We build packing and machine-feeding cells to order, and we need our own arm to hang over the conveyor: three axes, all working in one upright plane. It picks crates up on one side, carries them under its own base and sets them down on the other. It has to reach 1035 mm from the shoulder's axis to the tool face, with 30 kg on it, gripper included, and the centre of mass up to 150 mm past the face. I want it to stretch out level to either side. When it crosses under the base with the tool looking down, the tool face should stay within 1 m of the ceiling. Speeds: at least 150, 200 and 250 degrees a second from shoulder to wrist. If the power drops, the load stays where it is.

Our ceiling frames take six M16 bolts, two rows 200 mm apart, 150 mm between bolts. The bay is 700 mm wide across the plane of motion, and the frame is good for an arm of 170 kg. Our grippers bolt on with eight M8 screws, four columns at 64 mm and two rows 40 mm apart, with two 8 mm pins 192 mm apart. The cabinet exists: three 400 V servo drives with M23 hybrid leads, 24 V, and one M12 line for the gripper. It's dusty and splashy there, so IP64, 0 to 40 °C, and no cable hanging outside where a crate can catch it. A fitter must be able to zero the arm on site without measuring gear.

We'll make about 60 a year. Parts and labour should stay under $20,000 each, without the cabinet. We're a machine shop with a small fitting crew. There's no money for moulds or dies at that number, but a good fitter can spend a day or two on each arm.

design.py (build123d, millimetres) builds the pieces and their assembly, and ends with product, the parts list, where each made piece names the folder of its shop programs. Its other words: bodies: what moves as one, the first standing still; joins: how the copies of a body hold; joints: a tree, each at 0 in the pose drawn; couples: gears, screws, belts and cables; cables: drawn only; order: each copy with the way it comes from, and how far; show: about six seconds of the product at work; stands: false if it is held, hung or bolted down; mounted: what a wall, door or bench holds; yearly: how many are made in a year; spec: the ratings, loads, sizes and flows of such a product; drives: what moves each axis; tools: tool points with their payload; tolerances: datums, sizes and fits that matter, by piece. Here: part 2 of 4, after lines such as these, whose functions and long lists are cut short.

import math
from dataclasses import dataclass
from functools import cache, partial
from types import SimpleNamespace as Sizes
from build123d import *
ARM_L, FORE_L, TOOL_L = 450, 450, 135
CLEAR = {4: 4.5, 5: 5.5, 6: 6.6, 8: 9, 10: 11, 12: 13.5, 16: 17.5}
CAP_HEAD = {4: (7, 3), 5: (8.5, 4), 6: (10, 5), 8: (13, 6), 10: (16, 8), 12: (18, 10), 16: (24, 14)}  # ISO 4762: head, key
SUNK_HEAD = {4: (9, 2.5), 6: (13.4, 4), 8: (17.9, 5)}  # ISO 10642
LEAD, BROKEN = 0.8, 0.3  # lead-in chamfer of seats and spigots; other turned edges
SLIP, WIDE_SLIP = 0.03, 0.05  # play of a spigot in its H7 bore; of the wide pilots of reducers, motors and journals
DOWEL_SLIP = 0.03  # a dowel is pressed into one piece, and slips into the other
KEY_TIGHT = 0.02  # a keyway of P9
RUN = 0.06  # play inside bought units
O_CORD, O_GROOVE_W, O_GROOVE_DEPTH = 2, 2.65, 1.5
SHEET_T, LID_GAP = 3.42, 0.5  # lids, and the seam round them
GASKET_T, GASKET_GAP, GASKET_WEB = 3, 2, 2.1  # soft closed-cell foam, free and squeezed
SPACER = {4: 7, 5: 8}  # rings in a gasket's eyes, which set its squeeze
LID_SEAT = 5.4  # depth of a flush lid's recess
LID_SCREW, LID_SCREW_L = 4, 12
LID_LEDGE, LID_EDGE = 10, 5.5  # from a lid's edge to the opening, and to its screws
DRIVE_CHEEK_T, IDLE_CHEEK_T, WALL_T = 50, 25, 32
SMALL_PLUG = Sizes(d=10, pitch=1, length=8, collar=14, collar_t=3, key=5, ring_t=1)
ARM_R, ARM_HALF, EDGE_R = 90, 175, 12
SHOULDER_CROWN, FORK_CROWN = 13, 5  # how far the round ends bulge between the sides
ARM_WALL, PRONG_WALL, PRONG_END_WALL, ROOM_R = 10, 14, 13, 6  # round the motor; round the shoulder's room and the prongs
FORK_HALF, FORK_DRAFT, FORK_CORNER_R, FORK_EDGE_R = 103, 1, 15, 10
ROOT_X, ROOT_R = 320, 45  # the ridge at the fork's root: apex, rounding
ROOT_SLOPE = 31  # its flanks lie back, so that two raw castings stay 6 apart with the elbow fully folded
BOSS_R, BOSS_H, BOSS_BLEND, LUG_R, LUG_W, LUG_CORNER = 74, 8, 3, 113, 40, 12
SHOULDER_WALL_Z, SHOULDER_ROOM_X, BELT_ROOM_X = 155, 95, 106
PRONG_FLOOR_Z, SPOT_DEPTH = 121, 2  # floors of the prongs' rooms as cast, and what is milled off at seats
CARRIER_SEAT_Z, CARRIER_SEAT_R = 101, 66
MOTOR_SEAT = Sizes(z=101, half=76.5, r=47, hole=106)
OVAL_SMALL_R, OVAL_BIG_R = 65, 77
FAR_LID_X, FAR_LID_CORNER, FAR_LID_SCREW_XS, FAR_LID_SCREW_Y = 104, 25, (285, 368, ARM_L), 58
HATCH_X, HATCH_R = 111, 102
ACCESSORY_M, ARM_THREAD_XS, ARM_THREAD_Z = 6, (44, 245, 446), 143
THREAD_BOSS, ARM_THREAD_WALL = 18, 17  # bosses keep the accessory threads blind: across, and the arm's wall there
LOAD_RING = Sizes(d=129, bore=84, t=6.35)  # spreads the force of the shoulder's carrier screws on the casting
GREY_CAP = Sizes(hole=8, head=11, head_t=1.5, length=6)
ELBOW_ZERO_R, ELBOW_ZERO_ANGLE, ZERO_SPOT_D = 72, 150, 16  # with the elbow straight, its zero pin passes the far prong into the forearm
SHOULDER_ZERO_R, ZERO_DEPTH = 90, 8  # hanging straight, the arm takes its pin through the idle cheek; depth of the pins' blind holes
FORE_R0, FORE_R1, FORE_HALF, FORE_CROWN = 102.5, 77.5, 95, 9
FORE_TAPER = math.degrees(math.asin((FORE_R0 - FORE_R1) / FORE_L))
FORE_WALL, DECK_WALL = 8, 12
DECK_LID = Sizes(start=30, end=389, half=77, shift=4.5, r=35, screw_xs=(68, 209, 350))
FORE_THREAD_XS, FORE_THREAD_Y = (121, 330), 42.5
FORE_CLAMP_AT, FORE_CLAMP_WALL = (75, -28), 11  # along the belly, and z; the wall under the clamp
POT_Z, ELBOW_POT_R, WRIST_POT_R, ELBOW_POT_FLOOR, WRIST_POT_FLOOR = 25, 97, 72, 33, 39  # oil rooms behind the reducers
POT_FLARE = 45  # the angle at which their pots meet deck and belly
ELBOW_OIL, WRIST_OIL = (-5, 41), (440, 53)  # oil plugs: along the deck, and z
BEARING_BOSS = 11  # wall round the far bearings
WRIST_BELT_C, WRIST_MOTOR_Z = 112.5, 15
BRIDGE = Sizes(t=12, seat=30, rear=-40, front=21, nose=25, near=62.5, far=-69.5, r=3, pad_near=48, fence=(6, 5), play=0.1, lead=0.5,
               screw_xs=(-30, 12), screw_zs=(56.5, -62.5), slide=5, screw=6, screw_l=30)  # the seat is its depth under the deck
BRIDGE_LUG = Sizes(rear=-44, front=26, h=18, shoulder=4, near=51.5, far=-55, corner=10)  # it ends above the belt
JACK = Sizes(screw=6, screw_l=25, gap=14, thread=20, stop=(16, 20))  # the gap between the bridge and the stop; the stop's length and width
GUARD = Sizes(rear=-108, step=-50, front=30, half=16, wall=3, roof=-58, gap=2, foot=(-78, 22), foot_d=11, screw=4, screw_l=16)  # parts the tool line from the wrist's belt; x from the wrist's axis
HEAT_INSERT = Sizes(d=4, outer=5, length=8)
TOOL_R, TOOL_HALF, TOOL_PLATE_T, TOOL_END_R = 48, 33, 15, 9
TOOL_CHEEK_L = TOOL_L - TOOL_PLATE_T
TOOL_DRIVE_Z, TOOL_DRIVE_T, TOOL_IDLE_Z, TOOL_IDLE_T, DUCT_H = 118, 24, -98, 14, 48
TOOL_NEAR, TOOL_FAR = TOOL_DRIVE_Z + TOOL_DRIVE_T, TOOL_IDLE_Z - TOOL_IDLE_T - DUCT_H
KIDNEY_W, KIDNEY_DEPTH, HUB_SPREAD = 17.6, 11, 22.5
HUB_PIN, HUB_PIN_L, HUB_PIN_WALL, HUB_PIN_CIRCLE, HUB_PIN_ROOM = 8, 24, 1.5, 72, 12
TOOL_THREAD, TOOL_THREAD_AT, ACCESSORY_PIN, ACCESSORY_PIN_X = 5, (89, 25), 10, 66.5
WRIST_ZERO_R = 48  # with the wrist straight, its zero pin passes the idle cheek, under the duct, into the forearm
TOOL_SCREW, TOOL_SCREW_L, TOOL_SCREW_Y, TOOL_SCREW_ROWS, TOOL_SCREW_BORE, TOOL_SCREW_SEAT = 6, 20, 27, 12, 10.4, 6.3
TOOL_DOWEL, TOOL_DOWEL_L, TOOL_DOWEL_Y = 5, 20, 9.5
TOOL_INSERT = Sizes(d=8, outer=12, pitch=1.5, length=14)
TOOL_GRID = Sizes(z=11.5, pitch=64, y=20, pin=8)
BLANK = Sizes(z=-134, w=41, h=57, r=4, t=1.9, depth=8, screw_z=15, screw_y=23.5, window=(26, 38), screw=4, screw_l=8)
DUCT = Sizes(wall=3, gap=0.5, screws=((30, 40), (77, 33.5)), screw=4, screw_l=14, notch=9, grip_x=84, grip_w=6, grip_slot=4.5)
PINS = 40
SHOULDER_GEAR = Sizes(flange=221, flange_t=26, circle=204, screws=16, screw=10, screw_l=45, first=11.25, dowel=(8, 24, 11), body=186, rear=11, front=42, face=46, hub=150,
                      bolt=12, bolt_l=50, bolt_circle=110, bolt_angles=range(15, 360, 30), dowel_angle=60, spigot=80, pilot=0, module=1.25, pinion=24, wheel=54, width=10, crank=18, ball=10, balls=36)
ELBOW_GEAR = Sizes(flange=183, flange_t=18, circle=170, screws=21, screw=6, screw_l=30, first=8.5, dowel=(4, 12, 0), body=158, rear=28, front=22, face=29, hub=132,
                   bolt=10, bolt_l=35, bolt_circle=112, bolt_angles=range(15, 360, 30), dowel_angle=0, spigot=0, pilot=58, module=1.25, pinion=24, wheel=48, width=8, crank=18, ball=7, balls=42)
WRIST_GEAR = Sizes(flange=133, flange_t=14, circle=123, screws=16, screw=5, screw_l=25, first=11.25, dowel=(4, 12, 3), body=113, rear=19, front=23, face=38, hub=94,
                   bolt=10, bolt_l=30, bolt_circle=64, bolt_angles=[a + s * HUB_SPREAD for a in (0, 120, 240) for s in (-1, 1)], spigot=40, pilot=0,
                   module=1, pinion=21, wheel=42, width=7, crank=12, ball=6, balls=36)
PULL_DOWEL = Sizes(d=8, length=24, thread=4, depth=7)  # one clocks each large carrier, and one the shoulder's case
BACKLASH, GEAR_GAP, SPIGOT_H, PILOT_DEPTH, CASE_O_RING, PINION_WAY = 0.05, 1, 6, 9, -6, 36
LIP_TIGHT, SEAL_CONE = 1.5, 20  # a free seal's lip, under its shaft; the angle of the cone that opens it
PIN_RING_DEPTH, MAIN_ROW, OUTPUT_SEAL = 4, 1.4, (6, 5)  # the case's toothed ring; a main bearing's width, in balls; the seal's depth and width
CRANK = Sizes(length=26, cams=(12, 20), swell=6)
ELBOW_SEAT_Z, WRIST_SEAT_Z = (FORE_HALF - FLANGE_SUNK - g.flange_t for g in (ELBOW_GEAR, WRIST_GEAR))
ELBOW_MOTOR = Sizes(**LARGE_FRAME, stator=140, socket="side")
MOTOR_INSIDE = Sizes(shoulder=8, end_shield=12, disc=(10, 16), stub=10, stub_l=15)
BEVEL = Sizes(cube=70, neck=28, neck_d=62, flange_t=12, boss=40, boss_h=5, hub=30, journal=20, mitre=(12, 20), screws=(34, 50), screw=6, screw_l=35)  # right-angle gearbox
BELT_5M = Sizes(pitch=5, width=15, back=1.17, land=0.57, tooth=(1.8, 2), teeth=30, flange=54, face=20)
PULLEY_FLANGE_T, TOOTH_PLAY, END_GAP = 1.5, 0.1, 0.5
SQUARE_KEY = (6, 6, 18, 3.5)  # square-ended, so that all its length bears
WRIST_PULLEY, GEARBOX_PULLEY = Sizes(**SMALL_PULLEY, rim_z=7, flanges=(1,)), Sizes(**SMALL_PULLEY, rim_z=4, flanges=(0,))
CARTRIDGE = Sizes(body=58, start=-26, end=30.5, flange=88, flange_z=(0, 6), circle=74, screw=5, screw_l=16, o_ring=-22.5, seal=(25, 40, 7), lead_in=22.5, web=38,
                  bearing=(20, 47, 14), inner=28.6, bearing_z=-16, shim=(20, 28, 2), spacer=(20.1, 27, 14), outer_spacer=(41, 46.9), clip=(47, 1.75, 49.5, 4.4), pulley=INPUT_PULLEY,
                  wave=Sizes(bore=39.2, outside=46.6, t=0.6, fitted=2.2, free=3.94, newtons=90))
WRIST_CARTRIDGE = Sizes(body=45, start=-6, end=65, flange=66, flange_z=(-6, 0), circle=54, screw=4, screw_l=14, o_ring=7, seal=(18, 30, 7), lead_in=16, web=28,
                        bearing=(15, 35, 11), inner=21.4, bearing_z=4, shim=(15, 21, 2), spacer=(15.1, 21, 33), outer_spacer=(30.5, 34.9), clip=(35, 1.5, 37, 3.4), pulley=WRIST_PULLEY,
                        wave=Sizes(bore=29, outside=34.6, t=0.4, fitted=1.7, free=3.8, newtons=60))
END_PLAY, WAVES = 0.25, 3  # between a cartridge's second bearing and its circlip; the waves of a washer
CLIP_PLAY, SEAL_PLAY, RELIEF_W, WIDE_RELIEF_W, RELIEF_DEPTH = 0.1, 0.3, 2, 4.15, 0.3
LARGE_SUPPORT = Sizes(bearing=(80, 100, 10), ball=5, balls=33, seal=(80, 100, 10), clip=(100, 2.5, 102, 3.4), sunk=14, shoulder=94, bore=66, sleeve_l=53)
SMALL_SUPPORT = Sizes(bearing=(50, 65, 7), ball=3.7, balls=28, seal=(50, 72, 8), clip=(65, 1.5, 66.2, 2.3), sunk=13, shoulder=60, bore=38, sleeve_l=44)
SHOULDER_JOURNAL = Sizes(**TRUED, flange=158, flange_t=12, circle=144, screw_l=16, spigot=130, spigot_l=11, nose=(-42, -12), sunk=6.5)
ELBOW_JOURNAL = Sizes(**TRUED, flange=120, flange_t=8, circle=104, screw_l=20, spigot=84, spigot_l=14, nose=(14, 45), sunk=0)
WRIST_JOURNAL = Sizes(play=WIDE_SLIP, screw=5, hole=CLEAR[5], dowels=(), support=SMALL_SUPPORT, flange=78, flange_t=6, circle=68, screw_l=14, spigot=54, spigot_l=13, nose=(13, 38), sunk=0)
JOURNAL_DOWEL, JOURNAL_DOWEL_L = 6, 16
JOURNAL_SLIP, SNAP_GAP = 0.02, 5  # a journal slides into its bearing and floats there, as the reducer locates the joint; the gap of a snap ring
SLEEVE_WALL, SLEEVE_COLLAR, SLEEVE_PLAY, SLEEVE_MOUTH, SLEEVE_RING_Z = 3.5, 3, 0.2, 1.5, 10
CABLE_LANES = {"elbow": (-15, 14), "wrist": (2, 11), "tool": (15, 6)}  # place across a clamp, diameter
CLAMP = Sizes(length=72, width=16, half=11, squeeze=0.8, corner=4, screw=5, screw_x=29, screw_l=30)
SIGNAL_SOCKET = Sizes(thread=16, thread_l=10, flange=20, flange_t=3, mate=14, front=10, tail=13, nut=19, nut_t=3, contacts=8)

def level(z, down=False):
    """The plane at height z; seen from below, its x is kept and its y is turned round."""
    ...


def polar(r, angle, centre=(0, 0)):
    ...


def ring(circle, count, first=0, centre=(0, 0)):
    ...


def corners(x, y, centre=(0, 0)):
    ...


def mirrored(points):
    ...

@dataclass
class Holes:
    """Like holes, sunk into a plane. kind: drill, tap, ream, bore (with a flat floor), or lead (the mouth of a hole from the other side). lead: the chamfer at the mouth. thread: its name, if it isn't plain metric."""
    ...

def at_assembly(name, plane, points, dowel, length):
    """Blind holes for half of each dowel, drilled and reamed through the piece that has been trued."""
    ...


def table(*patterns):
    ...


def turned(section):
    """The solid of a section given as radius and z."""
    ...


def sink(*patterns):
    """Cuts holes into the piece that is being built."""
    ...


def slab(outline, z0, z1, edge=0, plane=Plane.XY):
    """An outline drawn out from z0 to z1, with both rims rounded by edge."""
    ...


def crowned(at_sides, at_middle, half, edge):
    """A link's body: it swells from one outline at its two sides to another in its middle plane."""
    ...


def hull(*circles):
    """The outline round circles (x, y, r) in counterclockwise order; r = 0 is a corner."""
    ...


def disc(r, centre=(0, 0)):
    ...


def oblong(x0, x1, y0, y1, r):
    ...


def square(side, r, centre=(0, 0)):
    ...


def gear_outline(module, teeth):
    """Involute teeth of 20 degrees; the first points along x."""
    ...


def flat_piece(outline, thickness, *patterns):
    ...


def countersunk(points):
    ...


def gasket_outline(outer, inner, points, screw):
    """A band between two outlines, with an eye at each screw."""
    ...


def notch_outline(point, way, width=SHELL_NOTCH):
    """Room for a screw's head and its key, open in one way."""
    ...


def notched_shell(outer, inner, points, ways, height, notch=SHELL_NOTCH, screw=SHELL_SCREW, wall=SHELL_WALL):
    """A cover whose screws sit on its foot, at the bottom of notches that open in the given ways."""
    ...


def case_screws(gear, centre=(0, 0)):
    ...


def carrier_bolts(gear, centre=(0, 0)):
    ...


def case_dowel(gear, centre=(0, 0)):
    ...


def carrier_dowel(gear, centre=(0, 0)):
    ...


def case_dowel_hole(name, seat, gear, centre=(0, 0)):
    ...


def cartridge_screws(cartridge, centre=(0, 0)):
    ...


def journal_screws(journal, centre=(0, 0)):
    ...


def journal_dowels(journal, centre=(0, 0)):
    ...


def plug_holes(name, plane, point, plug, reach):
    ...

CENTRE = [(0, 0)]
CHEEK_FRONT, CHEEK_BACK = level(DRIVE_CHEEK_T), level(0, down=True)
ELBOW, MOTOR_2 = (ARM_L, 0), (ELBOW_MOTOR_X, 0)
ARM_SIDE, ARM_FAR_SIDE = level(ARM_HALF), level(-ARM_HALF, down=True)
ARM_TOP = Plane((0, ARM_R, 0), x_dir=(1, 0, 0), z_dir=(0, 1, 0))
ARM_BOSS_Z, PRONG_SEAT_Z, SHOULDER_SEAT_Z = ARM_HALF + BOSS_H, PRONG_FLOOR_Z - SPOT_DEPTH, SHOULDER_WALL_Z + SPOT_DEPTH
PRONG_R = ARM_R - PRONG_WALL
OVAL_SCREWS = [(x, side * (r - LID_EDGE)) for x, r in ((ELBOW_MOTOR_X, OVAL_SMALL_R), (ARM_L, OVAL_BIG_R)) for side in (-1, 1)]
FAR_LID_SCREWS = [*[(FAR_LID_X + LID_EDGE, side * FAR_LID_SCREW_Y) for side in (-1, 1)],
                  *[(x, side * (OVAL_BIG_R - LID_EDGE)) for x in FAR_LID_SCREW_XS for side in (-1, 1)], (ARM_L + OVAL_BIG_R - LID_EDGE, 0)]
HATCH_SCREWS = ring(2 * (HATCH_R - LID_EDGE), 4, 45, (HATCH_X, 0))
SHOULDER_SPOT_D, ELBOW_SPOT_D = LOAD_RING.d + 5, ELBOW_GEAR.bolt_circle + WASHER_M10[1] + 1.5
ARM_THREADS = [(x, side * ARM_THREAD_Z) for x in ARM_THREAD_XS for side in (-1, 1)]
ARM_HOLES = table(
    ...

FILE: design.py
    Holes("accessory threads", ARM_TOP, ARM_THREADS, "tap", ACCESSORY_M, 9))
# These are drilled and reamed through the journals' flanges, once those are trued
ARM_DOWELS = table(
    at_assembly("shoulder journal dowels", ARM_FAR_SIDE, journal_dowels(SHOULDER_JOURNAL), JOURNAL_DOWEL, JOURNAL_DOWEL_L),
    at_assembly("elbow journal dowels", level(-PRONG_SEAT_Z, down=True), journal_dowels(ELBOW_JOURNAL, ELBOW), JOURNAL_DOWEL, JOURNAL_DOWEL_L))
# Seats on inner faces, which are milled from behind through the hole in their middle.
ARM_BACK_SEATS = table(
    Holes("shoulder bolt face", level(SHOULDER_WALL_Z, down=True), CENTRE, "bore", SHOULDER_SPOT_D, SPOT_DEPTH),
    Holes("motor pilot", level(MOTOR_SEAT.z, down=True), [MOTOR_2], "bore", ELBOW_MOTOR.pilot, ELBOW_MOTOR.pilot_h + 0.5))


def arm_outline(inset=0, crown=0):
    return hull((-crown * SHOULDER_CROWN, 0, ARM_R - inset), (ARM_L + crown * FORK_CROWN, 0, ARM_R - inset))


def beyond_root(wall=0):
    """All that lies past the ridge at the fork's root, or past the inside of its wall."""
    apex, high = ROOT_X - wall / math.cos(math.radians(ROOT_SLOPE)), 2 * ARM_R
    foot = apex - high * math.tan(math.radians(ROOT_SLOPE))
    with BuildSketch(mode=Mode.PRIVATE) as outline:
        Polygon((apex, 0), (foot, -high), (2 * ARM_L, -high), (2 * ARM_L, high), (foot, high), align=None)
        fillet([v for v in outline.vertices() if abs(v.Y) < 1], ROOT_R - wall)
    return outline.sketch


def boss_outline(stock=0):
    with BuildSketch(mode=Mode.PRIVATE) as outline:
        Rectangle(2 * LUG_R, LUG_W + 2 * stock, align=(Align.MIN, Align.CENTER))
        Circle(LUG_R + stock, mode=Mode.INTERSECT)
        Circle(BOSS_R + stock)
        fillet([v for v in outline.vertices() if v.X > BOSS_R + stock], BOSS_BLEND + 2 + stock)
        fillet([v for v in outline.vertices() if 0 < v.X < BOSS_R + stock and abs(v.Y) > 1], LUG_CORNER - stock)
    return outline.sketch


@cache
def arm_skin():
    """The outside of the upper arm: a rounded bar, forked toward the elbow."""
    lean = 2 * ARM_R * math.tan(math.radians(FORK_DRAFT))
    with BuildPart(mode=Mode.PRIVATE) as gap:
        add(slab(beyond_root(), -ARM_HALF, ARM_HALF))
        with BuildSketch(Plane.YZ):
            Polygon((-2 * ARM_R, lean - FORK_HALF), (2 * ARM_R, -lean - FORK_HALF), (2 * ARM_R, FORK_HALF + lean), (-2 * ARM_R, FORK_HALF - lean), align=None)
        extrude(amount=2 * ARM_L, mode=Mode.INTERSECT)
        fillet([e for e in gap.edges() if e.center().X < ROOT_X and abs(e.center().Z) > 1], FORK_CORNER_R)
    with BuildPart(mode=Mode.PRIVATE) as skin:
        add(crowned(arm_outline(), arm_outline(crown=1), ARM_HALF, EDGE_R))
        add(gap.part, mode=Mode.SUBTRACT)
        rim = [e for e in skin.edges(Select.NEW) if e.center().X > ARM_L / 2]
        fillet(rim, FORK_EDGE_R)
        split(bisect_by=Plane.XZ, keep=Keep.BOTTOM)  # both halves draw away from the middle
        mirror(about=Plane.XZ)
    return skin.part


def motor_seat_outline():
    return square(2 * MOTOR_SEAT.half, MOTOR_SEAT.r, MOTOR_2)


@cache
def arm_room(stock=0):
    """The inside of the upper arm: motor bay, shoulder room, and a room in each prong."""
    inside = ARM_HALF - PRONG_WALL
    prong = hull((BELT_ROOM_X + 10, 10 - PRONG_R, 10), (ARM_L + ARM_WALL - PRONG_END_WALL, 0, PRONG_R), (BELT_ROOM_X + 10, PRONG_R - 10, 10))
    with BuildSketch(mode=Mode.PRIVATE) as bay:
        add(arm_outline(ARM_WALL, crown=0.6))
        add(beyond_root(ARM_WALL), mode=Mode.SUBTRACT)
        fillet([v for v in bay.vertices() if v.X > ARM_L / 2 and abs(v.Y) > PRONG_R], 10)
    with BuildPart(mode=Mode.PRIVATE) as room:
        add(slab(bay.sketch, -FORK_HALF, MOTOR_SEAT.z + SPOT_DEPTH, ROOM_R))
        add(slab(motor_seat_outline(), MOTOR_SEAT.z - stock, PRONG_FLOOR_Z), mode=Mode.SUBTRACT)
        add(slab(hull((0, 0, PRONG_R), (SHOULDER_ROOM_X - 10, 10 - PRONG_R, 10), (SHOULDER_ROOM_X - 10, PRONG_R - 10, 10)), -SHOULDER_WALL_Z, SHOULDER_WALL_Z, ROOM_R))
        add(slab(oblong(SHOULDER_ROOM_X - 8, ROOT_X - 56, -PRONG_R, PRONG_R, 10), -inside, 3 * ROOM_R - FORK_HALF, ROOM_R))
        add(slab(prong, PRONG_FLOOR_Z, inside, ROOM_R))
        add(slab(prong, -inside, -PRONG_FLOOR_Z, ROOM_R))
        for point in ARM_THREADS:
            add(slab(disc(THREAD_BOSS / 2, point), -ARM_THREAD_WALL, 0, 2, ARM_TOP), mode=Mode.SUBTRACT)
    return room.part


def oval_outline(grow=0):
    return hull((*MOTOR_2, OVAL_SMALL_R + grow), (*ELBOW, OVAL_BIG_R + grow))


def far_lid_outline(grow=0):
    x, y = FAR_LID_X + FAR_LID_CORNER, OVAL_BIG_R - FAR_LID_CORNER
    return hull((x, -y, FAR_LID_CORNER + grow), (*ELBOW, OVAL_BIG_R + grow), (x, y, FAR_LID_CORNER + grow))


def far_opening_outline(grow=0):
    """Wide enough at the shoulder's end to pass the elbow's motor."""
    with BuildSketch(mode=Mode.PRIVATE) as outline:
        add(hull((*MOTOR_2, OVAL_BIG_R - LID_LEDGE + grow), (*ELBOW, OVAL_BIG_R - LID_LEDGE + grow)))
        add(square(ELBOW_MOTOR.side + 3 + 2 * grow, 14 + grow, MOTOR_2))
    return outline.sketch


def hatch_outline(grow=0):
    return disc(HATCH_R + grow, (HATCH_X, 0))


def make_upper_arm():
    with BuildPart() as arm:
        add(arm_skin())
        add(slab(boss_outline(), ARM_HALF, ARM_BOSS_Z))
        fillet(arm.edges().group_by(Axis.Z)[-1], BOSS_BLEND)
        side = arm.faces().filter_by(Plane.XY).filter_by_position(Axis.Z, ARM_HALF - 0.1, ARM_HALF + 0.1)[0]
        fillet(side.inner_wires()[0].edges(), BOSS_BLEND)
        add(slab(disc(CARRIER_SEAT_R, ELBOW), CARRIER_SEAT_Z, PRONG_SEAT_Z))
        add(arm_room(), mode=Mode.SUBTRACT)
        for plane, recess, opening, wall in ((ARM_SIDE, oval_outline(LID_GAP), oval_outline(-LID_LEDGE), PRONG_WALL),
                                             (ARM_FAR_SIDE, far_lid_outline(LID_GAP), far_opening_outline(), PRONG_WALL),
                                             (ARM_TOP, hatch_outline(LID_GAP), hatch_outline(-LID_LEDGE), ARM_WALL)):
            add(slab(recess, -LID_SEAT, 1, plane=plane), mode=Mode.SUBTRACT)
            add(slab(opening, -wall - 3, 0, plane=plane), mode=Mode.SUBTRACT)
        sink(*ARM_HOLES.values(), *ARM_BACK_SEATS.values(), *ARM_DOWELS.values())
    return arm.part


LOAD_RING_HOLES = Holes("screws", level(LOAD_RING.t), carrier_bolts(SHOULDER_GEAR), "drill", CLEAR[SHOULDER_GEAR.bolt], LOAD_RING.t, through=True)


def load_ring_outline():
    return disc(LOAD_RING.d / 2) - disc(LOAD_RING.bore / 2)


def make_load_ring():
    return flat_piece(load_ring_outline(), LOAD_RING.t, LOAD_RING_HOLES)


OVAL_LID_SCREWS, FAR_LID_SINKS, HATCH_SINKS = countersunk(OVAL_SCREWS), countersunk(FAR_LID_SCREWS), countersunk(HATCH_SCREWS)


def make_belt_lid():
    return flat_piece(oval_outline(), SHEET_T, OVAL_LID_SCREWS)


def make_cable_lid():
    return flat_piece(far_lid_outline(), SHEET_T, FAR_LID_SINKS)


def make_hatch():
    return flat_piece(hatch_outline(), SHEET_T, HATCH_SINKS)


def belt_lid_gasket_outline():
    return gasket_outline(oval_outline(), oval_outline(-LID_LEDGE), OVAL_SCREWS, LID_SCREW)


def cable_lid_gasket_outline():
    return gasket_outline(far_lid_outline(), far_opening_outline(), FAR_LID_SCREWS, LID_SCREW)


def hatch_gasket_outline():
    return gasket_outline(hatch_outline(), hatch_outline(-LID_LEDGE), HATCH_SCREWS, LID_SCREW)


def make_belt_lid_gasket():
    return flat_piece(belt_lid_gasket_outline(), GASKET_T)


def make_cable_lid_gasket():
    return flat_piece(cable_lid_gasket_outline(), GASKET_T)


def make_hatch_gasket():
    return flat_piece(hatch_gasket_outline(), GASKET_T)


# ================================================================ forearm
WRIST = (FORE_L, 0)
FORE_SIDE, FORE_FAR_SIDE = level(FORE_HALF), level(-FORE_HALF, down=True)
DECK = Plane(polar(FORE_R0, 90 - FORE_TAPER), x_dir=polar(1, -FORE_TAPER), z_dir=polar(1, 90 - FORE_TAPER))  # the sloping top face; its y is the forearm's -z
BELLY = Plane(polar(FORE_R0, FORE_TAPER - 90), x_dir=polar(1, FORE_TAPER), z_dir=polar(1, FORE_TAPER - 90))  # the face opposite; its y is the forearm's z
FORE_ZEROS = [polar(ELBOW_ZERO_R, ELBOW_ZERO_ANGLE), polar(WRIST_ZERO_R, 0, WRIST)]
ELBOW_PLUG_REACH, WRIST_PLUG_REACH = FORE_R0 - ELBOW_GEAR.body / 2 + 2, FORE_R1 - WRIST_GEAR.body / 2 + 3
DECK_L = FORE_L * math.cos(math.radians(FORE_TAPER))
GEARBOX_X = DECK_L - WRIST_BELT_C  # along the deck
BRIDGE_PAD = FORE_R1 - BEVEL.cube / 2 - BRIDGE.seat  # from the bridge's seat down to the gearbox's top
DECK_SCREWS = [(x, DECK_LID.shift + side * (DECK_LID.half - LID_EDGE)) for x in DECK_LID.screw_xs for side in (-1, 1)]
FORE_THREADS = [(x, side * FORE_THREAD_Y) for x in FORE_THREAD_XS for side in (-1, 1)]
BRIDGE_SCREWS = [(x, -z) for z in BRIDGE.screw_zs for x in BRIDGE.screw_xs]
JACK_Y = BEVEL.cube / 2 + BEVEL.boss_h + GEARBOX_PULLEY.rim_z + BELT_5M.face / 2 - WRIST_MOTOR_Z  # the belt's plane, on the deck
STOP_X = GEARBOX_X + BRIDGE.nose + JACK.gap
GUARD_FEET = [(GUARD.foot[0], side * GUARD.foot[1]) for side in (-1, 1)]


def reducer_seat(name, centre, gear, seat, floor):
    return (Holes(f"{name} flange recess", FORE_SIDE, [centre], "bore", gear.flange + 2, FORE_HALF - seat),
            Holes(f"{name} reducer seat", level(seat), [centre], "bore", gear.body, seat - floor, lead=LEAD),
            Holes(f"{name} case screws", level(seat), case_screws(gear, centre), "tap", gear.screw, 2 * gear.screw + 3.5),
            case_dowel_hole(f"{name} case dowel", level(seat), gear, centre))


def support_seat(name, centre, support):
    _, outside, width = support.bearing
    seal = support.seal
    seal_seat = [Holes(f"{name} seal seat", FORE_FAR_SIDE, [centre], "bore", seal[1], seal[2] + SEAL_PLAY, lead=LEAD)] if seal[1] > outside else []
    start = seal[2] + SEAL_PLAY if seal_seat else 0
    return (*seal_seat, Holes(f"{name} bearing seat", FORE_FAR_SIDE.offset(-start), [centre], "bore", outside, support.sunk + width - start, lead=LEAD),
            Holes(f"{name} journal way", FORE_FAR_SIDE.offset(-support.sunk - width), [centre], "bore", support.shoulder, ROOM_R, through=True))


def clip_groove(name, centre, support):
    _, thickness, groove, _ = support.clip
    width = thickness + 1.5 * CLIP_PLAY
    return Holes(f"{name} circlip groove", FORE_FAR_SIDE.offset(width - support.sunk), [centre], "bore", groove, width)


FORE_HOLES = table(
    *reducer_seat("elbow", (0, 0), ELBOW_GEAR, ELBOW_SEAT_Z, ELBOW_POT_FLOOR),
    *reducer_seat("wrist", WRIST, WRIST_GEAR, WRIST_SEAT_Z, WRIST_POT_FLOOR),
    Holes("cartridge seat", level(WRIST_POT_FLOOR), [WRIST], "bore", WRIST_CARTRIDGE.body, WRIST_POT_FLOOR - POT_Z, through=True, lead=LEAD),
    Holes("cartridge screws", level(WRIST_POT_FLOOR), cartridge_screws(WRIST_CARTRIDGE, WRIST), "tap", WRIST_CARTRIDGE.screw, 9.5),
    Holes("accessory threads", FORE_SIDE, FORE_THREADS, "tap", ACCESSORY_M, 10),
    *support_seat("elbow", (0, 0), LARGE_SUPPORT),
    *support_seat("wrist", WRIST, SMALL_SUPPORT),
    Holes("far accessory threads", FORE_FAR_SIDE, FORE_THREADS, "tap", ACCESSORY_M, 10),
    Holes("zero pins", FORE_FAR_SIDE, mirrored(FORE_ZEROS), "ream", GREY_CAP.hole, ZERO_DEPTH, lead=BROKEN),
    Holes("guard screws", FORE_FAR_SIDE, [(FORE_L + x, y) for x, y in GUARD_FEET], "drill", CLEAR[GUARD.screw], FORE_WALL, through=True,
          lead=(SUNK_HEAD[GUARD.screw][0] - CLEAR[GUARD.screw]) / 2),
    Holes("lid screws", DECK.offset(-LID_SEAT), DECK_SCREWS, "tap", LID_SCREW, DECK_WALL - LID_SEAT, through=True),
    Holes("bridge screws", DECK.offset(-BRIDGE.seat), [(GEARBOX_X + x, y) for x, y in BRIDGE_SCREWS], "tap", BRIDGE.screw, BRIDGE_LUG.h, through=True),
    *plug_holes("elbow oil plug", DECK, (ELBOW_OIL[0], -ELBOW_OIL[1]), SMALL_PLUG, ELBOW_PLUG_REACH),
    *plug_holes("wrist oil plug", DECK, (WRIST_OIL[0], -WRIST_OIL[1]), SMALL_PLUG, WRIST_PLUG_REACH),
    *plug_holes("elbow drain plug", BELLY, ELBOW_OIL, SMALL_PLUG, ELBOW_PLUG_REACH),
    *plug_holes("wrist drain plug", BELLY, WRIST_OIL, SMALL_PLUG, WRIST_PLUG_REACH),
    Holes("clamp screws", BELLY, [(FORE_CLAMP_AT[0], FORE_CLAMP_AT[1] + side * CLAMP.screw_x) for side in (-1, 1)], "tap", CLAMP.screw, FORE_CLAMP_WALL, through=True))
FORE_GROOVES = table(clip_groove("elbow", (0, 0), LARGE_SUPPORT), clip_groove("wrist", WRIST, SMALL_SUPPORT))


def fore_outline(inset=0, drop=0, crown=0):
    swell = crown * (FORE_R0 - FORE_R1) / FORE_L
    return hull((-crown, -drop, FORE_R0 + swell - inset), (FORE_L + crown, -drop, FORE_R1 - swell - inset))


@cache
def fore_skin():
    return crowned(fore_outline(), fore_outline(crown=FORE_CROWN), FORE_HALF, EDGE_R)


def boss_z(support):
    """The inner face of the boss round a far bearing."""
    return support.sunk + support.bearing[2] + ROOM_R - FORE_HALF


def pot_outline(centre, r, way):
    """An oil pot runs out into its end wall, which lies toward way along x, and flares into deck and belly: the core has no thin fin beside it."""
    return hull((*centre, r), (centre[0] + way * r, 0, r + r * math.sin(math.radians(POT_FLARE))))


@cache
def fore_room():
    """The inside of the forearm, less the oil pots, the bosses, the cable clamp's pad, and the lugs and the stop of the wrist's drive."""
    inside, lug = FORE_HALF - FORE_WALL, BRIDGE_LUG
    inset, drop = (DECK_WALL + FORE_WALL) / 2, (DECK_WALL - FORE_WALL) / 2
    with BuildPart(mode=Mode.PRIVATE) as room:
        add(crowned(fore_outline(inset, drop), fore_outline(inset, drop, FORE_CROWN), inside, ROOM_R))
        for centre, pot, way, support, zero in zip(((0, 0), WRIST), (ELBOW_POT_R, WRIST_POT_R), (-1, 1), (LARGE_SUPPORT, SMALL_SUPPORT), FORE_ZEROS):
            add(slab(pot_outline(centre, pot, way), POT_Z, 2 * FORE_HALF), mode=Mode.SUBTRACT)
            fillet(room.edges(Select.NEW).group_by(Axis.Z)[0], 3)
            add(slab(hull((*centre, support.bearing[1] / 2 + BEARING_BOSS), (*zero, THREAD_BOSS / 2)), -2 * FORE_HALF, boss_z(support), 3), mode=Mode.SUBTRACT)
        for point in FORE_THREADS:
            for z in (inside - FORE_WALL, -inside - FORE_WALL):
                add(slab(disc(THREAD_BOSS / 2, point), z, z + 2 * FORE_WALL, 3), mode=Mode.SUBTRACT)
        for y0, y1 in ((-2 * FORE_HALF, -lug.near), (-lug.far, 2 * FORE_HALF)):
            add(slab(oblong(GEARBOX_X + lug.rear, GEARBOX_X + lug.front, y0, y1, 5), -BRIDGE.seat - lug.h, lug.shoulder - BRIDGE.seat, plane=DECK), mode=Mode.SUBTRACT)
        length, width = JACK.stop
        add(slab(oblong(STOP_X - SPOT_DEPTH, STOP_X + length, JACK_Y - width / 2, JACK_Y + width / 2, 3), 1 - BRIDGE.seat, 0, plane=DECK), mode=Mode.SUBTRACT)
        x, z = FORE_CLAMP_AT
        add(slab(oblong(x - CLAMP.width * 0.75, x + CLAMP.width * 0.75, z - CLAMP.length / 2 - 4, z + CLAMP.length / 2 + 4, 5), -FORE_CLAMP_WALL, 0, 2, BELLY), mode=Mode.SUBTRACT)
        sides = room.faces().filter_by(Plane.XY).filter_by(lambda face: abs(face.center().Z) > inside - 0.1)
        fillet([edge for side in sides for foot in side.inner_wires() for edge in foot.edges()], 3)
    return room.part


def deck_lid_outline(grow=0):
    lid = DECK_LID
    return oblong(lid.start - grow, lid.end + grow, lid.shift - lid.half - grow, lid.shift + lid.half + grow, lid.r + grow)

def bridge_face_outline():
    """One cut through the deck's opening makes the bridge's seats, the shoulders that guide it and the face of its stop."""
    r, near, far = BRIDGE_LUG.corner, BRIDGE_LUG.corner - BRIDGE.near, -BRIDGE.far - BRIDGE_LUG.corner
    rear, front, nose = GEARBOX_X + BRIDGE_LUG.rear - r / 2, GEARBOX_X + BRIDGE.front - BRIDGE.r + BRIDGE.slide / 2, JACK_Y + JACK.stop[1] / 2
    return hull((rear, near, r), (front, near, r), (STOP_X - r, -JACK_Y, r), (STOP_X - r, nose, r), (front, far, r), (rear, far, r))


def make_forearm():
    with BuildPart() as forearm:
        add(fore_skin())
        add(fore_room(), mode=Mode.SUBTRACT)
        add(slab(deck_lid_outline(LID_GAP), -LID_SEAT, 1, plane=DECK), mode=Mode.SUBTRACT)
        add(slab(deck_lid_outline(-LID_LEDGE + 0.5), -DECK_WALL - 3, 0, plane=DECK), mode=Mode.SUBTRACT)
        add(slab(bridge_face_outline(), -BRIDGE.seat, -DECK_WALL, plane=DECK), mode=Mode.SUBTRACT)
        sink(*FORE_HOLES.values(), *FORE_GROOVES.values())
    return forearm.part


DECK_SINKS = countersunk(DECK_SCREWS)


def make_forearm_lid():
    return flat_piece(deck_lid_outline(), SHEET_T, DECK_SINKS)


def forearm_gasket_outline():
    return gasket_outline(deck_lid_outline(), deck_lid_outline(-LID_LEDGE), DECK_SCREWS, LID_SCREW)


def make_forearm_gasket():
    return flat_piece(forearm_gasket_outline(), GASKET_T)


# The bridge: z = 0 is the tip of its fence, and y runs as on the deck.
BRIDGE_FACE_Z = BRIDGE.fence[1]
BRIDGE_SEAT_Z = BRIDGE_FACE_Z + BRIDGE_PAD
BRIDGE_H = BRIDGE_SEAT_Z + BRIDGE.t
BRIDGE_ENDS = (BRIDGE.play / 2 - BRIDGE.near, -BRIDGE.far - BRIDGE.play / 2)
FENCE_Y = BEVEL.cube / 2 - WRIST_MOTOR_Z
GEARBOX_SCREWS = Holes("gearbox screws", level(BRIDGE_H), corners(BEVEL.screws[0] / 2, BEVEL.screws[1] / 2, (0, -WRIST_MOTOR_Z)), "drill", CLEAR[BEVEL.screw], BRIDGE.t + BRIDGE_PAD, through=True)
JACK_THREAD = Holes("jack bolt", Plane((BRIDGE.nose, JACK_Y, BRIDGE_H - BRIDGE.t / 2), x_dir=(0, 1, 0), z_dir=(1, 0, 0)), CENTRE, "tap", JACK.screw, JACK.thread)


def bridge_outline():
    r, (near, far) = BRIDGE.r, BRIDGE_ENDS
    rear, front, nose = BRIDGE.rear + r, BRIDGE.front - r, BRIDGE.nose - r
    return hull((rear, near + r, r), (front, near + r, r), (nose, near + BRIDGE.t, r), (nose, far - BRIDGE.t, r), (front, far - r, r), (rear, far - r, r))


def bridge_slot_outlines():
    """The bridge slides, to tension the belt."""
    return [hull(*[(x + side * BRIDGE.slide / 2, y, CLEAR[BRIDGE.screw] / 2) for side in (-1, 1)]) for x, y in BRIDGE_SCREWS]


def make_gearbox_bridge():
    (near, far), seat, lead, back = BRIDGE_ENDS, BRIDGE_SEAT_Z, BRIDGE.lead, FENCE_Y + BRIDGE.fence[0]
    with BuildPart() as bridge:
        with BuildSketch(Plane.YZ):
            Polygon((near, BRIDGE_H), (near, seat + lead), (near + lead, seat), (-BRIDGE.pad_near, seat), (-BRIDGE.pad_near, BRIDGE_FACE_Z), (FENCE_Y, BRIDGE_FACE_Z),
                    (FENCE_Y, 0), (back, 0), (back, seat), (far - lead, seat), (far, seat + lead), (far, BRIDGE_H), align=None)
        extrude(amount=BRIDGE.nose - BRIDGE.rear, both=True)
        extrude(bridge_outline(), amount=BRIDGE_H, dir=(0, 0, 1), mode=Mode.INTERSECT)
        for slot in bridge_slot_outlines():
            extrude(slot, amount=BRIDGE_H, dir=(0, 0, 1), mode=Mode.SUBTRACT)
        sink(GEARBOX_SCREWS, JACK_THREAD)
    return bridge.part


# The guard: z = 0 is the inside of the forearm's far wall.
GUARD_FLOOR = FORE_WALL - FORE_HALF
GUARD_INSERTS = Holes("inserts", level(0, down=True), GUARD_FEET, "bore", HEAT_INSERT.outer, HEAT_INSERT.length + 2)


def make_cable_guard():
    """A channel, open toward the wall and at both ends, so that it slides along the cable. Its front reaches over the bearing's boss and past the pulley."""
    room, length, on_floor = GUARD.roof - GUARD_FLOOR, GUARD.front - GUARD.rear, (Align.MIN, Align.CENTER, Align.MIN)
    with BuildPart() as guard:
        with Locations((GUARD.rear, 0)):
            Box(length, 2 * (GUARD.half + GUARD.wall), room + GUARD.wall, align=on_floor)
        fillet(guard.edges().filter_by(Axis.X).group_by(Axis.Z)[-1], GUARD.wall)
        with Locations(*GUARD_FEET):
            Cylinder(GUARD.foot_d / 2, GUARD_INSERTS.depth + GUARD.wall, align=(Align.CENTER, Align.CENTER, Align.MIN))
        with Locations((GUARD.rear, 0)):
            Box(length, 2 * GUARD.half, room, align=on_floor, mode=Mode.SUBTRACT)
        with Locations((GUARD.step, 0)):
            Box(length, 4 * GUARD.half, boss_z(SMALL_SUPPORT) + GUARD.gap - GUARD_FLOOR, align=on_floor, mode=Mode.SUBTRACT)
        sink(GUARD_INSERTS)
    return guard.part


# ================================================================ tool bracket
TOOL_END = Plane((TOOL_CHEEK_L, 0, 0), x_dir=(0, 0, 1), z_dir=(1, 0, 0))  # a cheek's end face
HUB_PINS = ring(HUB_PIN_CIRCLE, 3)
DUCT_SCREWS, DUCT_NOTCHES = [(x, side * y) for x, y in DUCT.screws for side in (-1, 1)], (-90, 90, -90, 90)


def drive_fixing(z):
    """Screws and dowels at the driven end of the tool plate, about the cheek's middle at z."""
    return [(z + side * TOOL_SCREW_ROWS / 2, k * TOOL_SCREW_Y) for side in (-1, 1) for k in (-1, 0, 1)], [(z, side * TOOL_DOWEL_Y) for side in (-1, 1)]


def idle_fixing(z):
    return [(z, k * TOOL_SCREW_Y) for k in (-1, -0.5, 0.5, 1)], [(z, 0)]


def tool_end_holes(screws, dowels):
    return (Holes("plate screws", TOOL_END, screws, "tap", TOOL_SCREW, 13),
            Holes("dowels", TOOL_END, dowels, "ream", TOOL_DOWEL, TOOL_DOWEL_L / 2 - 2, lead=0.3))


TOOL_DRIVE_HOLES = table(
    Holes("carrier pilot", CHEEK_BACK, CENTRE, "bore", WRIST_GEAR.spigot, SPIGOT_H + 0.5, lead=LEAD),
    Holes("hub screws", level(TOOL_DRIVE_T - KIDNEY_DEPTH), carrier_bolts(WRIST_GEAR), "drill", CLEAR[WRIST_GEAR.bolt], TOOL_DRIVE_T - KIDNEY_DEPTH, through=True),
    Holes("hub pins", level(TOOL_DRIVE_T - KIDNEY_DEPTH), HUB_PINS, "drill", HUB_PIN, TOOL_DRIVE_T - KIDNEY_DEPTH, through=True),
    Holes("accessory threads", level(TOOL_DRIVE_T), [*ring(WRIST_GEAR.bolt_circle, 3, 60), TOOL_THREAD_AT, *mirrored([TOOL_THREAD_AT])], "tap", TOOL_THREAD, 10),
    Holes("accessory pin", level(TOOL_DRIVE_T), [(ACCESSORY_PIN_X, 0)], "ream", ACCESSORY_PIN, TOOL_DRIVE_T, through=True, lead=0.3),
    *tool_end_holes(*drive_fixing(TOOL_DRIVE_T / 2)))
TOOL_IDLE_HOLES = table(
    Holes("journal seat", CHEEK_BACK, CENTRE, "bore", WRIST_JOURNAL.spigot, TOOL_IDLE_T, through=True, lead=LEAD),
    Holes("journal screws", CHEEK_BACK, journal_screws(WRIST_JOURNAL), "tap", WRIST_JOURNAL.screw, 9.5),
    Holes("duct screws", CHEEK_BACK, DUCT_SCREWS, "tap", DUCT.screw, 9.5),
    Holes("zero pin", CHEEK_BACK, [(WRIST_ZERO_R, 0)], "ream", GREY_CAP.hole, TOOL_IDLE_T, through=True, lead=BROKEN),
    *tool_end_holes(*idle_fixing(TOOL_IDLE_T / 2)))


def tool_outline(inset=0, past=0):
    return hull((0, 0, TOOL_R - inset), (TOOL_CHEEK_L + past, inset - TOOL_HALF, 0), (TOOL_CHEEK_L + past, TOOL_HALF - inset, 0))


def kidney_outlines():
    """Each takes the heads of two hub screws and the pin between them."""
    with BuildSketch(mode=Mode.PRIVATE) as kidneys:
        for angle in (0, 120, 240):
            with BuildLine(mode=Mode.PRIVATE) as path:
                CenterArc((0, 0), WRIST_GEAR.bolt_circle / 2, angle - HUB_SPREAD, 2 * HUB_SPREAD)
            SlotArc(path.edge(), KIDNEY_W)
    return kidneys.faces()


def make_tool_drive_cheek():
    with BuildPart() as cheek:
        extrude(tool_outline(), amount=TOOL_DRIVE_T, dir=(0, 0, 1))
        for kidney in kidney_outlines():
            add(slab(kidney, TOOL_DRIVE_T - KIDNEY_DEPTH, TOOL_DRIVE_T), mode=Mode.SUBTRACT)
        for pin in HUB_PINS:
            add(slab(disc(HUB_PIN_ROOM / 2, pin), TOOL_DRIVE_T - KIDNEY_DEPTH, TOOL_DRIVE_T), mode=Mode.SUBTRACT)
        sink(*TOOL_DRIVE_HOLES.values())
    return cheek.part


def make_tool_idle_cheek():
    return flat_piece(tool_outline(), TOOL_IDLE_T, *TOOL_IDLE_HOLES.values())


# The tool plate: x along the wrist's axis, z out of the tool face.
TOOL_FACE = level(TOOL_PLATE_T)
PLATE_SCREWS, PLATE_DOWELS = (a + b for a, b in zip(drive_fixing(TOOL_DRIVE_Z + TOOL_DRIVE_T / 2), idle_fixing(TOOL_IDLE_Z - TOOL_IDLE_T / 2)))
BLANK_SCREWS = corners(BLANK.screw_z, BLANK.screw_y, (BLANK.z, 0))
TOOL_PLATE_HOLES = table(
    Holes("screw heads", TOOL_FACE, PLATE_SCREWS, "bore", TOOL_SCREW_BORE, TOOL_SCREW_SEAT),
    Holes("cheek screws", TOOL_FACE, PLATE_SCREWS, "drill", CLEAR[TOOL_SCREW], TOOL_PLATE_T, through=True),
    Holes("dowels", TOOL_FACE, PLATE_DOWELS, "ream", TOOL_DOWEL + DOWEL_SLIP, TOOL_PLATE_T, through=True, lead=0.3),
    Holes("tool inserts", TOOL_FACE, [(TOOL_GRID.z + k * TOOL_GRID.pitch, side * TOOL_GRID.y) for k in (-1.5, -0.5, 0.5, 1.5) for side in (-1, 1)],
          "tap", TOOL_INSERT.outer, TOOL_PLATE_T, through=True, pitch=TOOL_INSERT.pitch),
    Holes("tool pins", TOOL_FACE, [(TOOL_GRID.z + k * TOOL_GRID.pitch, 0) for k in (-1.5, 1.5)], "ream", TOOL_GRID.pin, TOOL_PLATE_T, through=True, lead=0.5),
    Holes("blanking screws", TOOL_FACE.offset(-BLANK.depth), BLANK_SCREWS, "tap", BLANK.screw, TOOL_PLATE_T - BLANK.depth, through=True))


def tool_plate_outline():
    x, y = TOOL_FAR + TOOL_END_R, TOOL_HALF - TOOL_END_R
    return hull((x, -y, TOOL_END_R), (TOOL_NEAR, -TOOL_HALF, 0), (TOOL_NEAR, TOOL_HALF, 0), (x, y, TOOL_END_R))


def blank_outline(grow=0):
    return oblong(BLANK.z - BLANK.w / 2 - grow, BLANK.z + BLANK.w / 2 + grow, -BLANK.h / 2 - grow, BLANK.h / 2 + grow, BLANK.r + grow)


def media_window_outline():
    w, h = BLANK.window
    return oblong(BLANK.z - w / 2, BLANK.z + w / 2, -h / 2, h / 2, BLANK.r + LID_GAP)


def make_tool_plate():
    with BuildPart() as plate:
        extrude(tool_plate_outline(), amount=TOOL_PLATE_T, dir=(0, 0, 1))
        add(slab(blank_outline(LID_GAP), -BLANK.depth, 0, plane=TOOL_FACE), mode=Mode.SUBTRACT)
        extrude(media_window_outline(), amount=TOOL_PLATE_T, dir=(0, 0, 1), mode=Mode.SUBTRACT)
        sink(*TOOL_PLATE_HOLES.values())
    return plate.part


def blanking_plate_outline():
    with BuildSketch(mode=Mode.PRIVATE) as outline:
        add(blank_outline())
        with Locations(*BLANK_SCREWS):
            Circle(CLEAR[BLANK.screw] / 2, mode=Mode.SUBTRACT)
    return outline.sketch


def make_blanking_plate():
    return flat_piece(blanking_plate_outline(), BLANK.t)


DUCT_END, DUCT_SOCKET_Z = TOOL_CHEEK_L - DUCT.gap, TOOL_IDLE_Z - TOOL_IDLE_T - BLANK.z


def duct_outline(inset=0):
    return tool_outline(inset, past=-DUCT.gap - inset)


def duct_body(inset):
    with BuildPart(mode=Mode.PRIVATE) as body:
        extrude(duct_outline(inset), amount=DUCT_H - inset, dir=(0, 0, 1))
        fillet([e for e in body.edges().group_by(Axis.Z)[-1] if e.center().X < DUCT_END - inset - 1], TOOL_END_R - inset)
    return body.part


def duct_gasket_outline():
    """It passes inside the pad that the duct stands on at each screw."""
    with BuildSketch(mode=Mode.PRIVATE) as room:
        add(duct_outline(DUCT.wall + 1))
        with Locations(*DUCT_SCREWS):
            Circle(DUCT.notch / 2 + DUCT.wall - DUCT.gap, mode=Mode.SUBTRACT)
    with BuildSketch(mode=Mode.PRIVATE) as band:
        add(duct_outline())
        add(room.sketch, mode=Mode.SUBTRACT)
        for point, way in zip(DUCT_SCREWS, DUCT_NOTCHES):
            add(notch_outline(point, way, SPACER[DUCT.screw]), mode=Mode.SUBTRACT)
    return band.sketch


def make_tool_duct_gasket():
    return flat_piece(duct_gasket_outline(), GASKET_T)


def make_tool_duct():
    line = CABLE_LANES["tool"][1]
    with BuildPart(mode=Mode.PRIVATE) as grip:  # a fork that pinches the tool line, so that no twist reaches its socket
        with Locations((DUCT.grip_x, 0, DUCT_SOCKET_Z - line)):
            Box(DUCT.grip_w, line + 2 * DUCT.wall, DUCT_H - DUCT.wall - DUCT_SOCKET_Z + line, align=(Align.CENTER, Align.CENTER, Align.MIN))
            Box(DUCT.grip_w, DUCT.grip_slot, line, align=(Align.CENTER, Align.CENTER, Align.MIN), mode=Mode.SUBTRACT)
        with Locations((DUCT.grip_x, 0, DUCT_SOCKET_Z)):
            Cylinder((line - CLAMP.squeeze / 2) / 2, DUCT.grip_w, rotation=(0, 90, 0), mode=Mode.SUBTRACT)
    with BuildPart() as duct:
        add(notched_shell(duct_body(0), duct_body(DUCT.wall), DUCT_SCREWS, DUCT_NOTCHES, DUCT_H, DUCT.notch, DUCT.screw, DUCT.wall))
        add(grip.part)
        with Locations((DUCT_END, 0, DUCT_SOCKET_Z)):  # the socket stands in the end wall, right under the blanking plate
            Cylinder(SIGNAL_SOCKET.thread / 2 + 0.25, 4 * DUCT.wall, rotation=(0, 90, 0), mode=Mode.SUBTRACT)
        extrude(duct_gasket_outline(), amount=GASKET_GAP, dir=(0, 0, 1), mode=Mode.SUBTRACT)
    return duct.part


# ================================================================ turned pieces of the joints
def stepped(start, steps, inside=False, lead=LEAD, edge=BROKEN):
    """The line of a turned face, as radius and z. A step is a diameter and its end; the two ends get lead-ins, and other outer corners are broken."""
    way, line = -1 if inside else 1, []
    for k, (d, end) in enumerate(steps):
        for z, neighbour, turn in ((start, k - 1, 1), (end, k + 1, -1)):
            drop = min(edge, way * (d - steps[neighbour][0]) / 2) if 0 <= neighbour < len(steps) else lead
            line += [(d / 2 - way * drop, z), (d / 2, z + turn * drop)][::turn] if drop > 0 else [(d / 2, z)]
        start = end
    return line


def rod(start, steps, lead=0, edge=0):
    return turned([(0, start), *stepped(start, steps, lead=lead, edge=edge), (0, steps[-1][1])])


def tube(inner, outer, z0, z1):
    return turned([(inner / 2, z0), (outer / 2, z0), (outer / 2, z1), (inner / 2, z1)])


def o_groove(d, z):
    """A groove is its mouth's diameter, its floor's, and its two walls."""
    return d, d - 2 * O_GROOVE_DEPTH, z - O_GROOVE_W / 2, z + O_GROOVE_W / 2


def relief(d, z0, width=RELIEF_W):
    """The grinding wheel runs out here."""
    return d, d - 2 * RELIEF_DEPTH, z0, z0 + width


def turned_piece(shape):
    with BuildPart() as piece:
        add(turned(shape.outside + shape.inside[::-1]))
        for mouth, floor, z0, z1 in shape.grooves:
            add(tube(*sorted((mouth + (mouth - floor) / 10, floor)), z0, z1), mode=Mode.SUBTRACT)
        sink(*shape.holes)
    return piece.part


def spacer_z(cartridge):
    return cartridge.bearing_z + cartridge.bearing[2]


def clamped_z(cartridge):
    """The top of the second bearing, where a shim bears."""
    return spacer_z(cartridge) + cartridge.spacer[2] + cartridge.bearing[2]


def clip_z(cartridge):
    return clamped_z(cartridge) + END_PLAY


def spacer_l(cartridge, outer):
    return cartridge.spacer[2] - outer * cartridge.wave.fitted


def pulley_z(cartridge):
    return clamped_z(cartridge) + cartridge.shim[2]


def housing_shape(c):
    body, (under, over) = c.body - SLIP, c.flange_z
    seat, clip_t, groove, _ = c.clip
    return Sizes(outside=stepped(c.start, [(body, under)] * (under > c.start) + [(c.flange, over), (body, c.end)]),
                 inside=stepped(c.start, [(c.seal[1], c.start + c.seal[2] + SEAL_PLAY), (c.web, c.bearing_z), (seat, c.end)], inside=True),
                 grooves=[o_groove(c.body, c.o_ring), (seat, groove, clip_z(c), clip_z(c) + clip_t + CLIP_PLAY)],
                 holes=[Holes("flange screws", level(over) if over else level(under, down=True), cartridge_screws(c), "drill", CLEAR[c.screw], over - under, through=True)])


def make_input_housing():
    return turned_piece(housing_shape(CARTRIDGE))


def make_wrist_input_housing():
    return turned_piece(housing_shape(WRIST_CARTRIDGE))


def spacer_shape(cartridge, outer=False):
    (bore, outside), length = cartridge.outer_spacer if outer else cartridge.spacer[:2], spacer_l(cartridge, outer)
    return Sizes(outside=stepped(0, [(outside, length)], lead=BROKEN), inside=stepped(0, [(bore, length)], inside=True, lead=BROKEN), grooves=[], holes=[])


def make_input_spacer():
    return turned_piece(spacer_shape(CARTRIDGE))


def make_wrist_input_spacer():
    return turned_piece(spacer_shape(WRIST_CARTRIDGE))


def make_input_outer_spacer():
    return turned_piece(spacer_shape(CARTRIDGE, outer=True))


def make_wrist_input_outer_spacer():
    return turned_piece(spacer_shape(WRIST_CARTRIDGE, outer=True))


def key_seat(shaft, key, z):
    """The floor of a keyway along +x, with its middle at z."""
    return Plane((shaft / 2 - key[3], 0, z), x_dir=(0, 0, 1), z_dir=(1, 0, 0))


def pulley_key_seat(pulley, shoulder):
    return key_seat(pulley.bore, pulley.key, shoulder + (pulley.hub_l - END_GAP) / 2)


def keyway_outline(key):
    """A square-ended key's runs out at the shaft's end, and its round end lies under the shim."""
    width, _, length, _ = key
    straight = length if key == SQUARE_KEY else length - width
    return hull(*[(side * straight / 2, 0, (width - KEY_TIGHT) / 2) for side in (-1, 1)])


def cut_keyway(seat, key):
    add(slab(keyway_outline(key), 0, key[1], plane=seat), mode=Mode.SUBTRACT)


def end_thread(pulley, shoulder):
    return Holes("end screw", level(shoulder + pulley.hub_l - END_GAP), CENTRE, "tap", pulley.screw, pulley.screw_l - pulley.washer[1] + 1.5, lead=1 if pulley.steel else 0.5)


def pinion_shape(gear, c, mesh_z):
    """mesh_z: the far face of the crank gears, from the cartridge's seat."""
    start, teeth_end = mesh_z - GEAR_GAP, mesh_z + gear.width + GEAR_GAP
    shoulder, end = c.bearing_z - c.shim[2], pulley_z(c) + c.pulley.hub_l - END_GAP
    cone = shoulder - (c.seal[0] - c.lead_in) / 2 / math.tan(math.radians(SEAL_CONE))
    outside = stepped(start, [(gear.module * (gear.pinion + 2), teeth_end), (c.seal[0], shoulder), (c.bearing[0], end)], lead=0.5)
    outside[-5:-3] = [(c.seal[0] / 2, cone), (c.lead_in / 2, shoulder)]  # the cone that opens the seal's lip
    return Sizes(gear=gear, cartridge=c, teeth=(start, teeth_end), cone=(cone, shoulder), inside=[(0, start), (0, end)], outside=outside,
                 grooves=[relief(c.bearing[0], shoulder)], holes=[end_thread(c.pulley, pulley_z(c))], key_seat=pulley_key_seat(c.pulley, pulley_z(c)))


SHOULDER_PINION = pinion_shape(SHOULDER_GEAR, CARTRIDGE, SHOULDER_GEAR.rear + GEAR_GAP - DRIVE_CHEEK_T)
ELBOW_PINION = pinion_shape(ELBOW_GEAR, CARTRIDGE, CARRIER_SEAT_Z - ELBOW_GEAR.face - ELBOW_GEAR.rear - GEAR_GAP - ELBOW_GEAR.width - PRONG_SEAT_Z)
WRIST_PINION = pinion_shape(WRIST_GEAR, WRIST_CARTRIDGE, WRIST_POT_FLOOR - WRIST_SEAT_Z + WRIST_GEAR.rear + GEAR_GAP)


def pinion(shape):
    gear = shape.gear
    with BuildPart() as shaft:
        add(turned_piece(shape))
        add(slab(disc(gear.module * gear.pinion) - gear_outline(gear.module, gear.pinion), *shape.teeth), mode=Mode.SUBTRACT)
        cut_keyway(shape.key_seat, shape.cartridge.pulley.key)
    return shaft.part


def make_shoulder_pinion():
    return pinion(SHOULDER_PINION)


def make_elbow_pinion():
    return pinion(ELBOW_PINION)


def make_wrist_pinion():
    return pinion(WRIST_PINION)


def journal_start(journal):
    return min(journal.nose[0], -journal.flange_t)


def journal_shape(j):
    d, (z0, z1), outward = j.support.bearing[0] - JOURNAL_SLIP, j.nose, j.nose[0] < 0
    body, face = [(j.flange, 0), (j.spigot - j.play, j.spigot_l)], level(-j.flange_t, down=True)
    steps = [(d, z1), *body] if outward else [*body, (d, z1)]
    heads = [Holes("screw heads", face, journal_screws(j), "bore", CAP_HEAD[j.screw][0] + 1, j.sunk)] if j.sunk else []
    dowels = [Holes("dowels", face, journal_dowels(j), "ream", JOURNAL_DOWEL, j.flange_t, through=True, lead=BROKEN)] if j.dowels else []
    return Sizes(outside=stepped(journal_start(j), steps, edge=0.5), inside=stepped(journal_start(j), [(j.support.bore, steps[-1][1])], inside=True),
                 grooves=[relief(d, z1 - WIDE_RELIEF_W if outward else z0, WIDE_RELIEF_W)],
                 holes=[Holes("flange screws", face, journal_screws(j), "drill", j.hole, j.flange_t, through=True), *heads, *dowels])


def make_shoulder_journal():
    return turned_piece(journal_shape(SHOULDER_JOURNAL))


def make_elbow_journal():
    return turned_piece(journal_shape(ELBOW_JOURNAL))


def make_wrist_journal():
    return turned_piece(journal_shape(WRIST_JOURNAL))


def sleeve_shape(support):
    """It lines a journal, so that no cable rubs on steel. An O-ring holds it there, warm or cold."""
    return Sizes(outside=stepped(-SLEEVE_COLLAR, [(support.bore + 2 * SLEEVE_COLLAR, 0), (support.bore - SLEEVE_PLAY, support.sleeve_l)]),
                 inside=stepped(-SLEEVE_COLLAR, [(support.bore - 2 * SLEEVE_WALL, support.sleeve_l)], inside=True, lead=SLEEVE_MOUTH),
                 grooves=[o_groove(support.bore, SLEEVE_RING_Z)], holes=[])


def make_cable_sleeve():
    return turned_piece(sleeve_shape(LARGE_SUPPORT))


def make_wrist_cable_sleeve():
    return turned_piece(sleeve_shape(SMALL_SUPPORT))


CLAMP_SCREWS = Holes("screws", level(CLAMP.half), [(side * CLAMP.screw_x, 0) for side in (-1, 1)], "drill", CLEAR[CLAMP.screw], CLAMP.half, through=True)


def make_cable_clamp():
    """Two of these, face to face, grip the cables."""
    with BuildPart() as half:
        with BuildSketch():
            RectangleRounded(CLAMP.length, CLAMP.width, CLAMP.corner)
        extrude(amount=CLAMP.half)
        for x, d in CABLE_LANES.values():
            with Locations((x, 0, CLAMP.half + CLAMP.squeeze / 2)):
                Cylinder(d / 2, CLAMP.width, rotation=(90, 0, 0), mode=Mode.SUBTRACT)
        sink(CLAMP_SCREWS)
    return half.part


# ================================================================ bought units
def crank_centres(gear):
    return ring(gear.module * (gear.pinion + gear.wheel), 3)


def ratio(gear, case_turns=False):
    return PINS * gear.wheel / gear.pinion + (not case_turns)


def case_holes(gear):
    return Holes("screws", level(gear.flange_t), case_screws(gear), "drill", CLEAR[gear.screw], gear.flange_t, through=True)


def carrier_threads(gear):
    return Holes("bolts", level(gear.face), carrier_bolts(gear), "tap", gear.bolt, 1.8 * gear.bolt + 2, pilot_depth=1.8 * gear.bolt + 3)


def main_rows(gear):
    """The middle planes of the two main bearings; the toothed ring lies between them."""
    half = MAIN_ROW * gear.ball / 2
    return half - gear.rear, gear.front - OUTPUT_SEAL[1] - half


def carrier_steps(gear, play=0):
    (rear, front), half = main_rows(gear), MAIN_ROW * gear.ball / 2
    return [(gear.hub + play, rear + half + play), (gear.hub - 2 * PIN_RING_DEPTH + play, front - half - play), (gear.hub + play, gear.face)]


def output_seal(gear):
    return gear.hub - LIP_TIGHT, gear.hub + 2 * OUTPUT_SEAL[0], OUTPUT_SEAL[1]


def cut_races(gear):
    with Locations(*[(0, 0, z) for z in main_rows(gear)]):
        Torus(gear.hub / 2, (gear.ball + RUN) / 2, mode=Mode.SUBTRACT)


def crank_steps(gear, play=0):
    return [(gear.crank + play, CRANK.cams[0] - play), (gear.crank + CRANK.swell + play, CRANK.cams[1] + play), (gear.crank + play, CRANK.length + play)]


def make_reducer_case(gear):
    with BuildPart() as case:
        add(rod(-gear.rear, [(gear.body - WIDE_SLIP, 0), (gear.flange, gear.flange_t), (gear.body, gear.front)], LEAD, 0.5))
        add(rod(-gear.rear, carrier_steps(gear, RUN)), mode=Mode.SUBTRACT)
        _, floor, z0, z1 = o_groove(gear.body, CASE_O_RING)
        add(tube(floor, gear.flange, z0, z1), mode=Mode.SUBTRACT)
        cut_races(gear)
        sink(case_holes(gear), Holes("seal seat", level(gear.front), CENTRE, "bore", *output_seal(gear)[1:]))
        face, (dowel_d, dowel_l, _), blind = level(gear.flange_t), gear.dowel, gear is SHOULDER_GEAR
        sink(Holes("dowel", level(0, down=True), mirrored(case_dowel(gear)), "bore", dowel_d + DOWEL_SLIP, dowel_l / 2 + END_GAP if blind else gear.flange_t, through=not blind, lead=BROKEN))
    return case.part


def make_reducer_carrier(gear):
    with BuildPart() as carrier:
        add(rod(-gear.rear, carrier_steps(gear) + [(gear.spigot - SLIP, gear.face + SPIGOT_H)] * bool(gear.spigot), LEAD, 0.5))
        with Locations(*[(x, y, -gear.rear) for x, y in crank_centres(gear)]):
            add(rod(0, crank_steps(gear, RUN)), mode=Mode.SUBTRACT)
        add(rod(-gear.rear, [(PINION_WAY, gear.face if gear.pilot else 3 * GEAR_GAP - gear.rear)]), mode=Mode.SUBTRACT)
        cut_races(gear)
        sink(carrier_threads(gear))
        if gear.pilot:
            sink(Holes("pilot", level(gear.face), CENTRE, "bore", gear.pilot, PILOT_DEPTH, lead=LEAD))
        if gear is WRIST_GEAR:
            sink(Holes("pins", level(gear.face), HUB_PINS, "bore", HUB_PIN, HUB_PIN_L / 2, lead=0.5))
        else:
            sink(Holes("dowel", level(gear.face), carrier_dowel(gear), "bore", PULL_DOWEL.d, PULL_DOWEL.length / 2, lead=BROKEN))
    return carrier.part


def make_main_bearing(gear):
    """A row of balls in its cage; the races are ground in the case and the carrier."""
    with BuildPart() as row:
        Torus(gear.hub / 2, gear.ball / 4)
        with Locations(*ring(gear.hub, gear.balls, 2)):
            Sphere(gear.ball / 2)
    return row.part


def make_crank_gear(gear):
    with BuildPart() as crank:
        add(slab(gear_outline(gear.module, gear.wheel), -GEAR_GAP - gear.width, -GEAR_GAP))
        add(rod(-GEAR_GAP, crank_steps(gear)))
    return crank.part


def motor_levels(motor):
    """The rear ends of the stator, the brake and the encoder."""
    stator = -motor.flange_t - motor.stator
    return stator, stator - motor.brake, stator - motor.brake - motor.cap_l


def shaft_shoulder(motor):
    return motor.pilot_h + END_GAP


def rotor_steps(motor, gap=0):
    """The encoder's stub, the brake's disc, a journal, the magnets, and the other journal."""
    (stator, brake, _), inside = motor_levels(motor), MOTOR_INSIDE
    journal = motor.shaft + inside.shoulder + gap * RUN
    return brake - inside.stub_l - gap, [(inside.stub + gap, brake + inside.disc[0] - gap), (motor.rotor + gap, brake + inside.disc[1] + gap), (journal, stator + inside.end_shield - gap),
                                         (motor.rotor + gap, gap - motor.flange_t - inside.end_shield), (journal, shaft_shoulder(motor))]
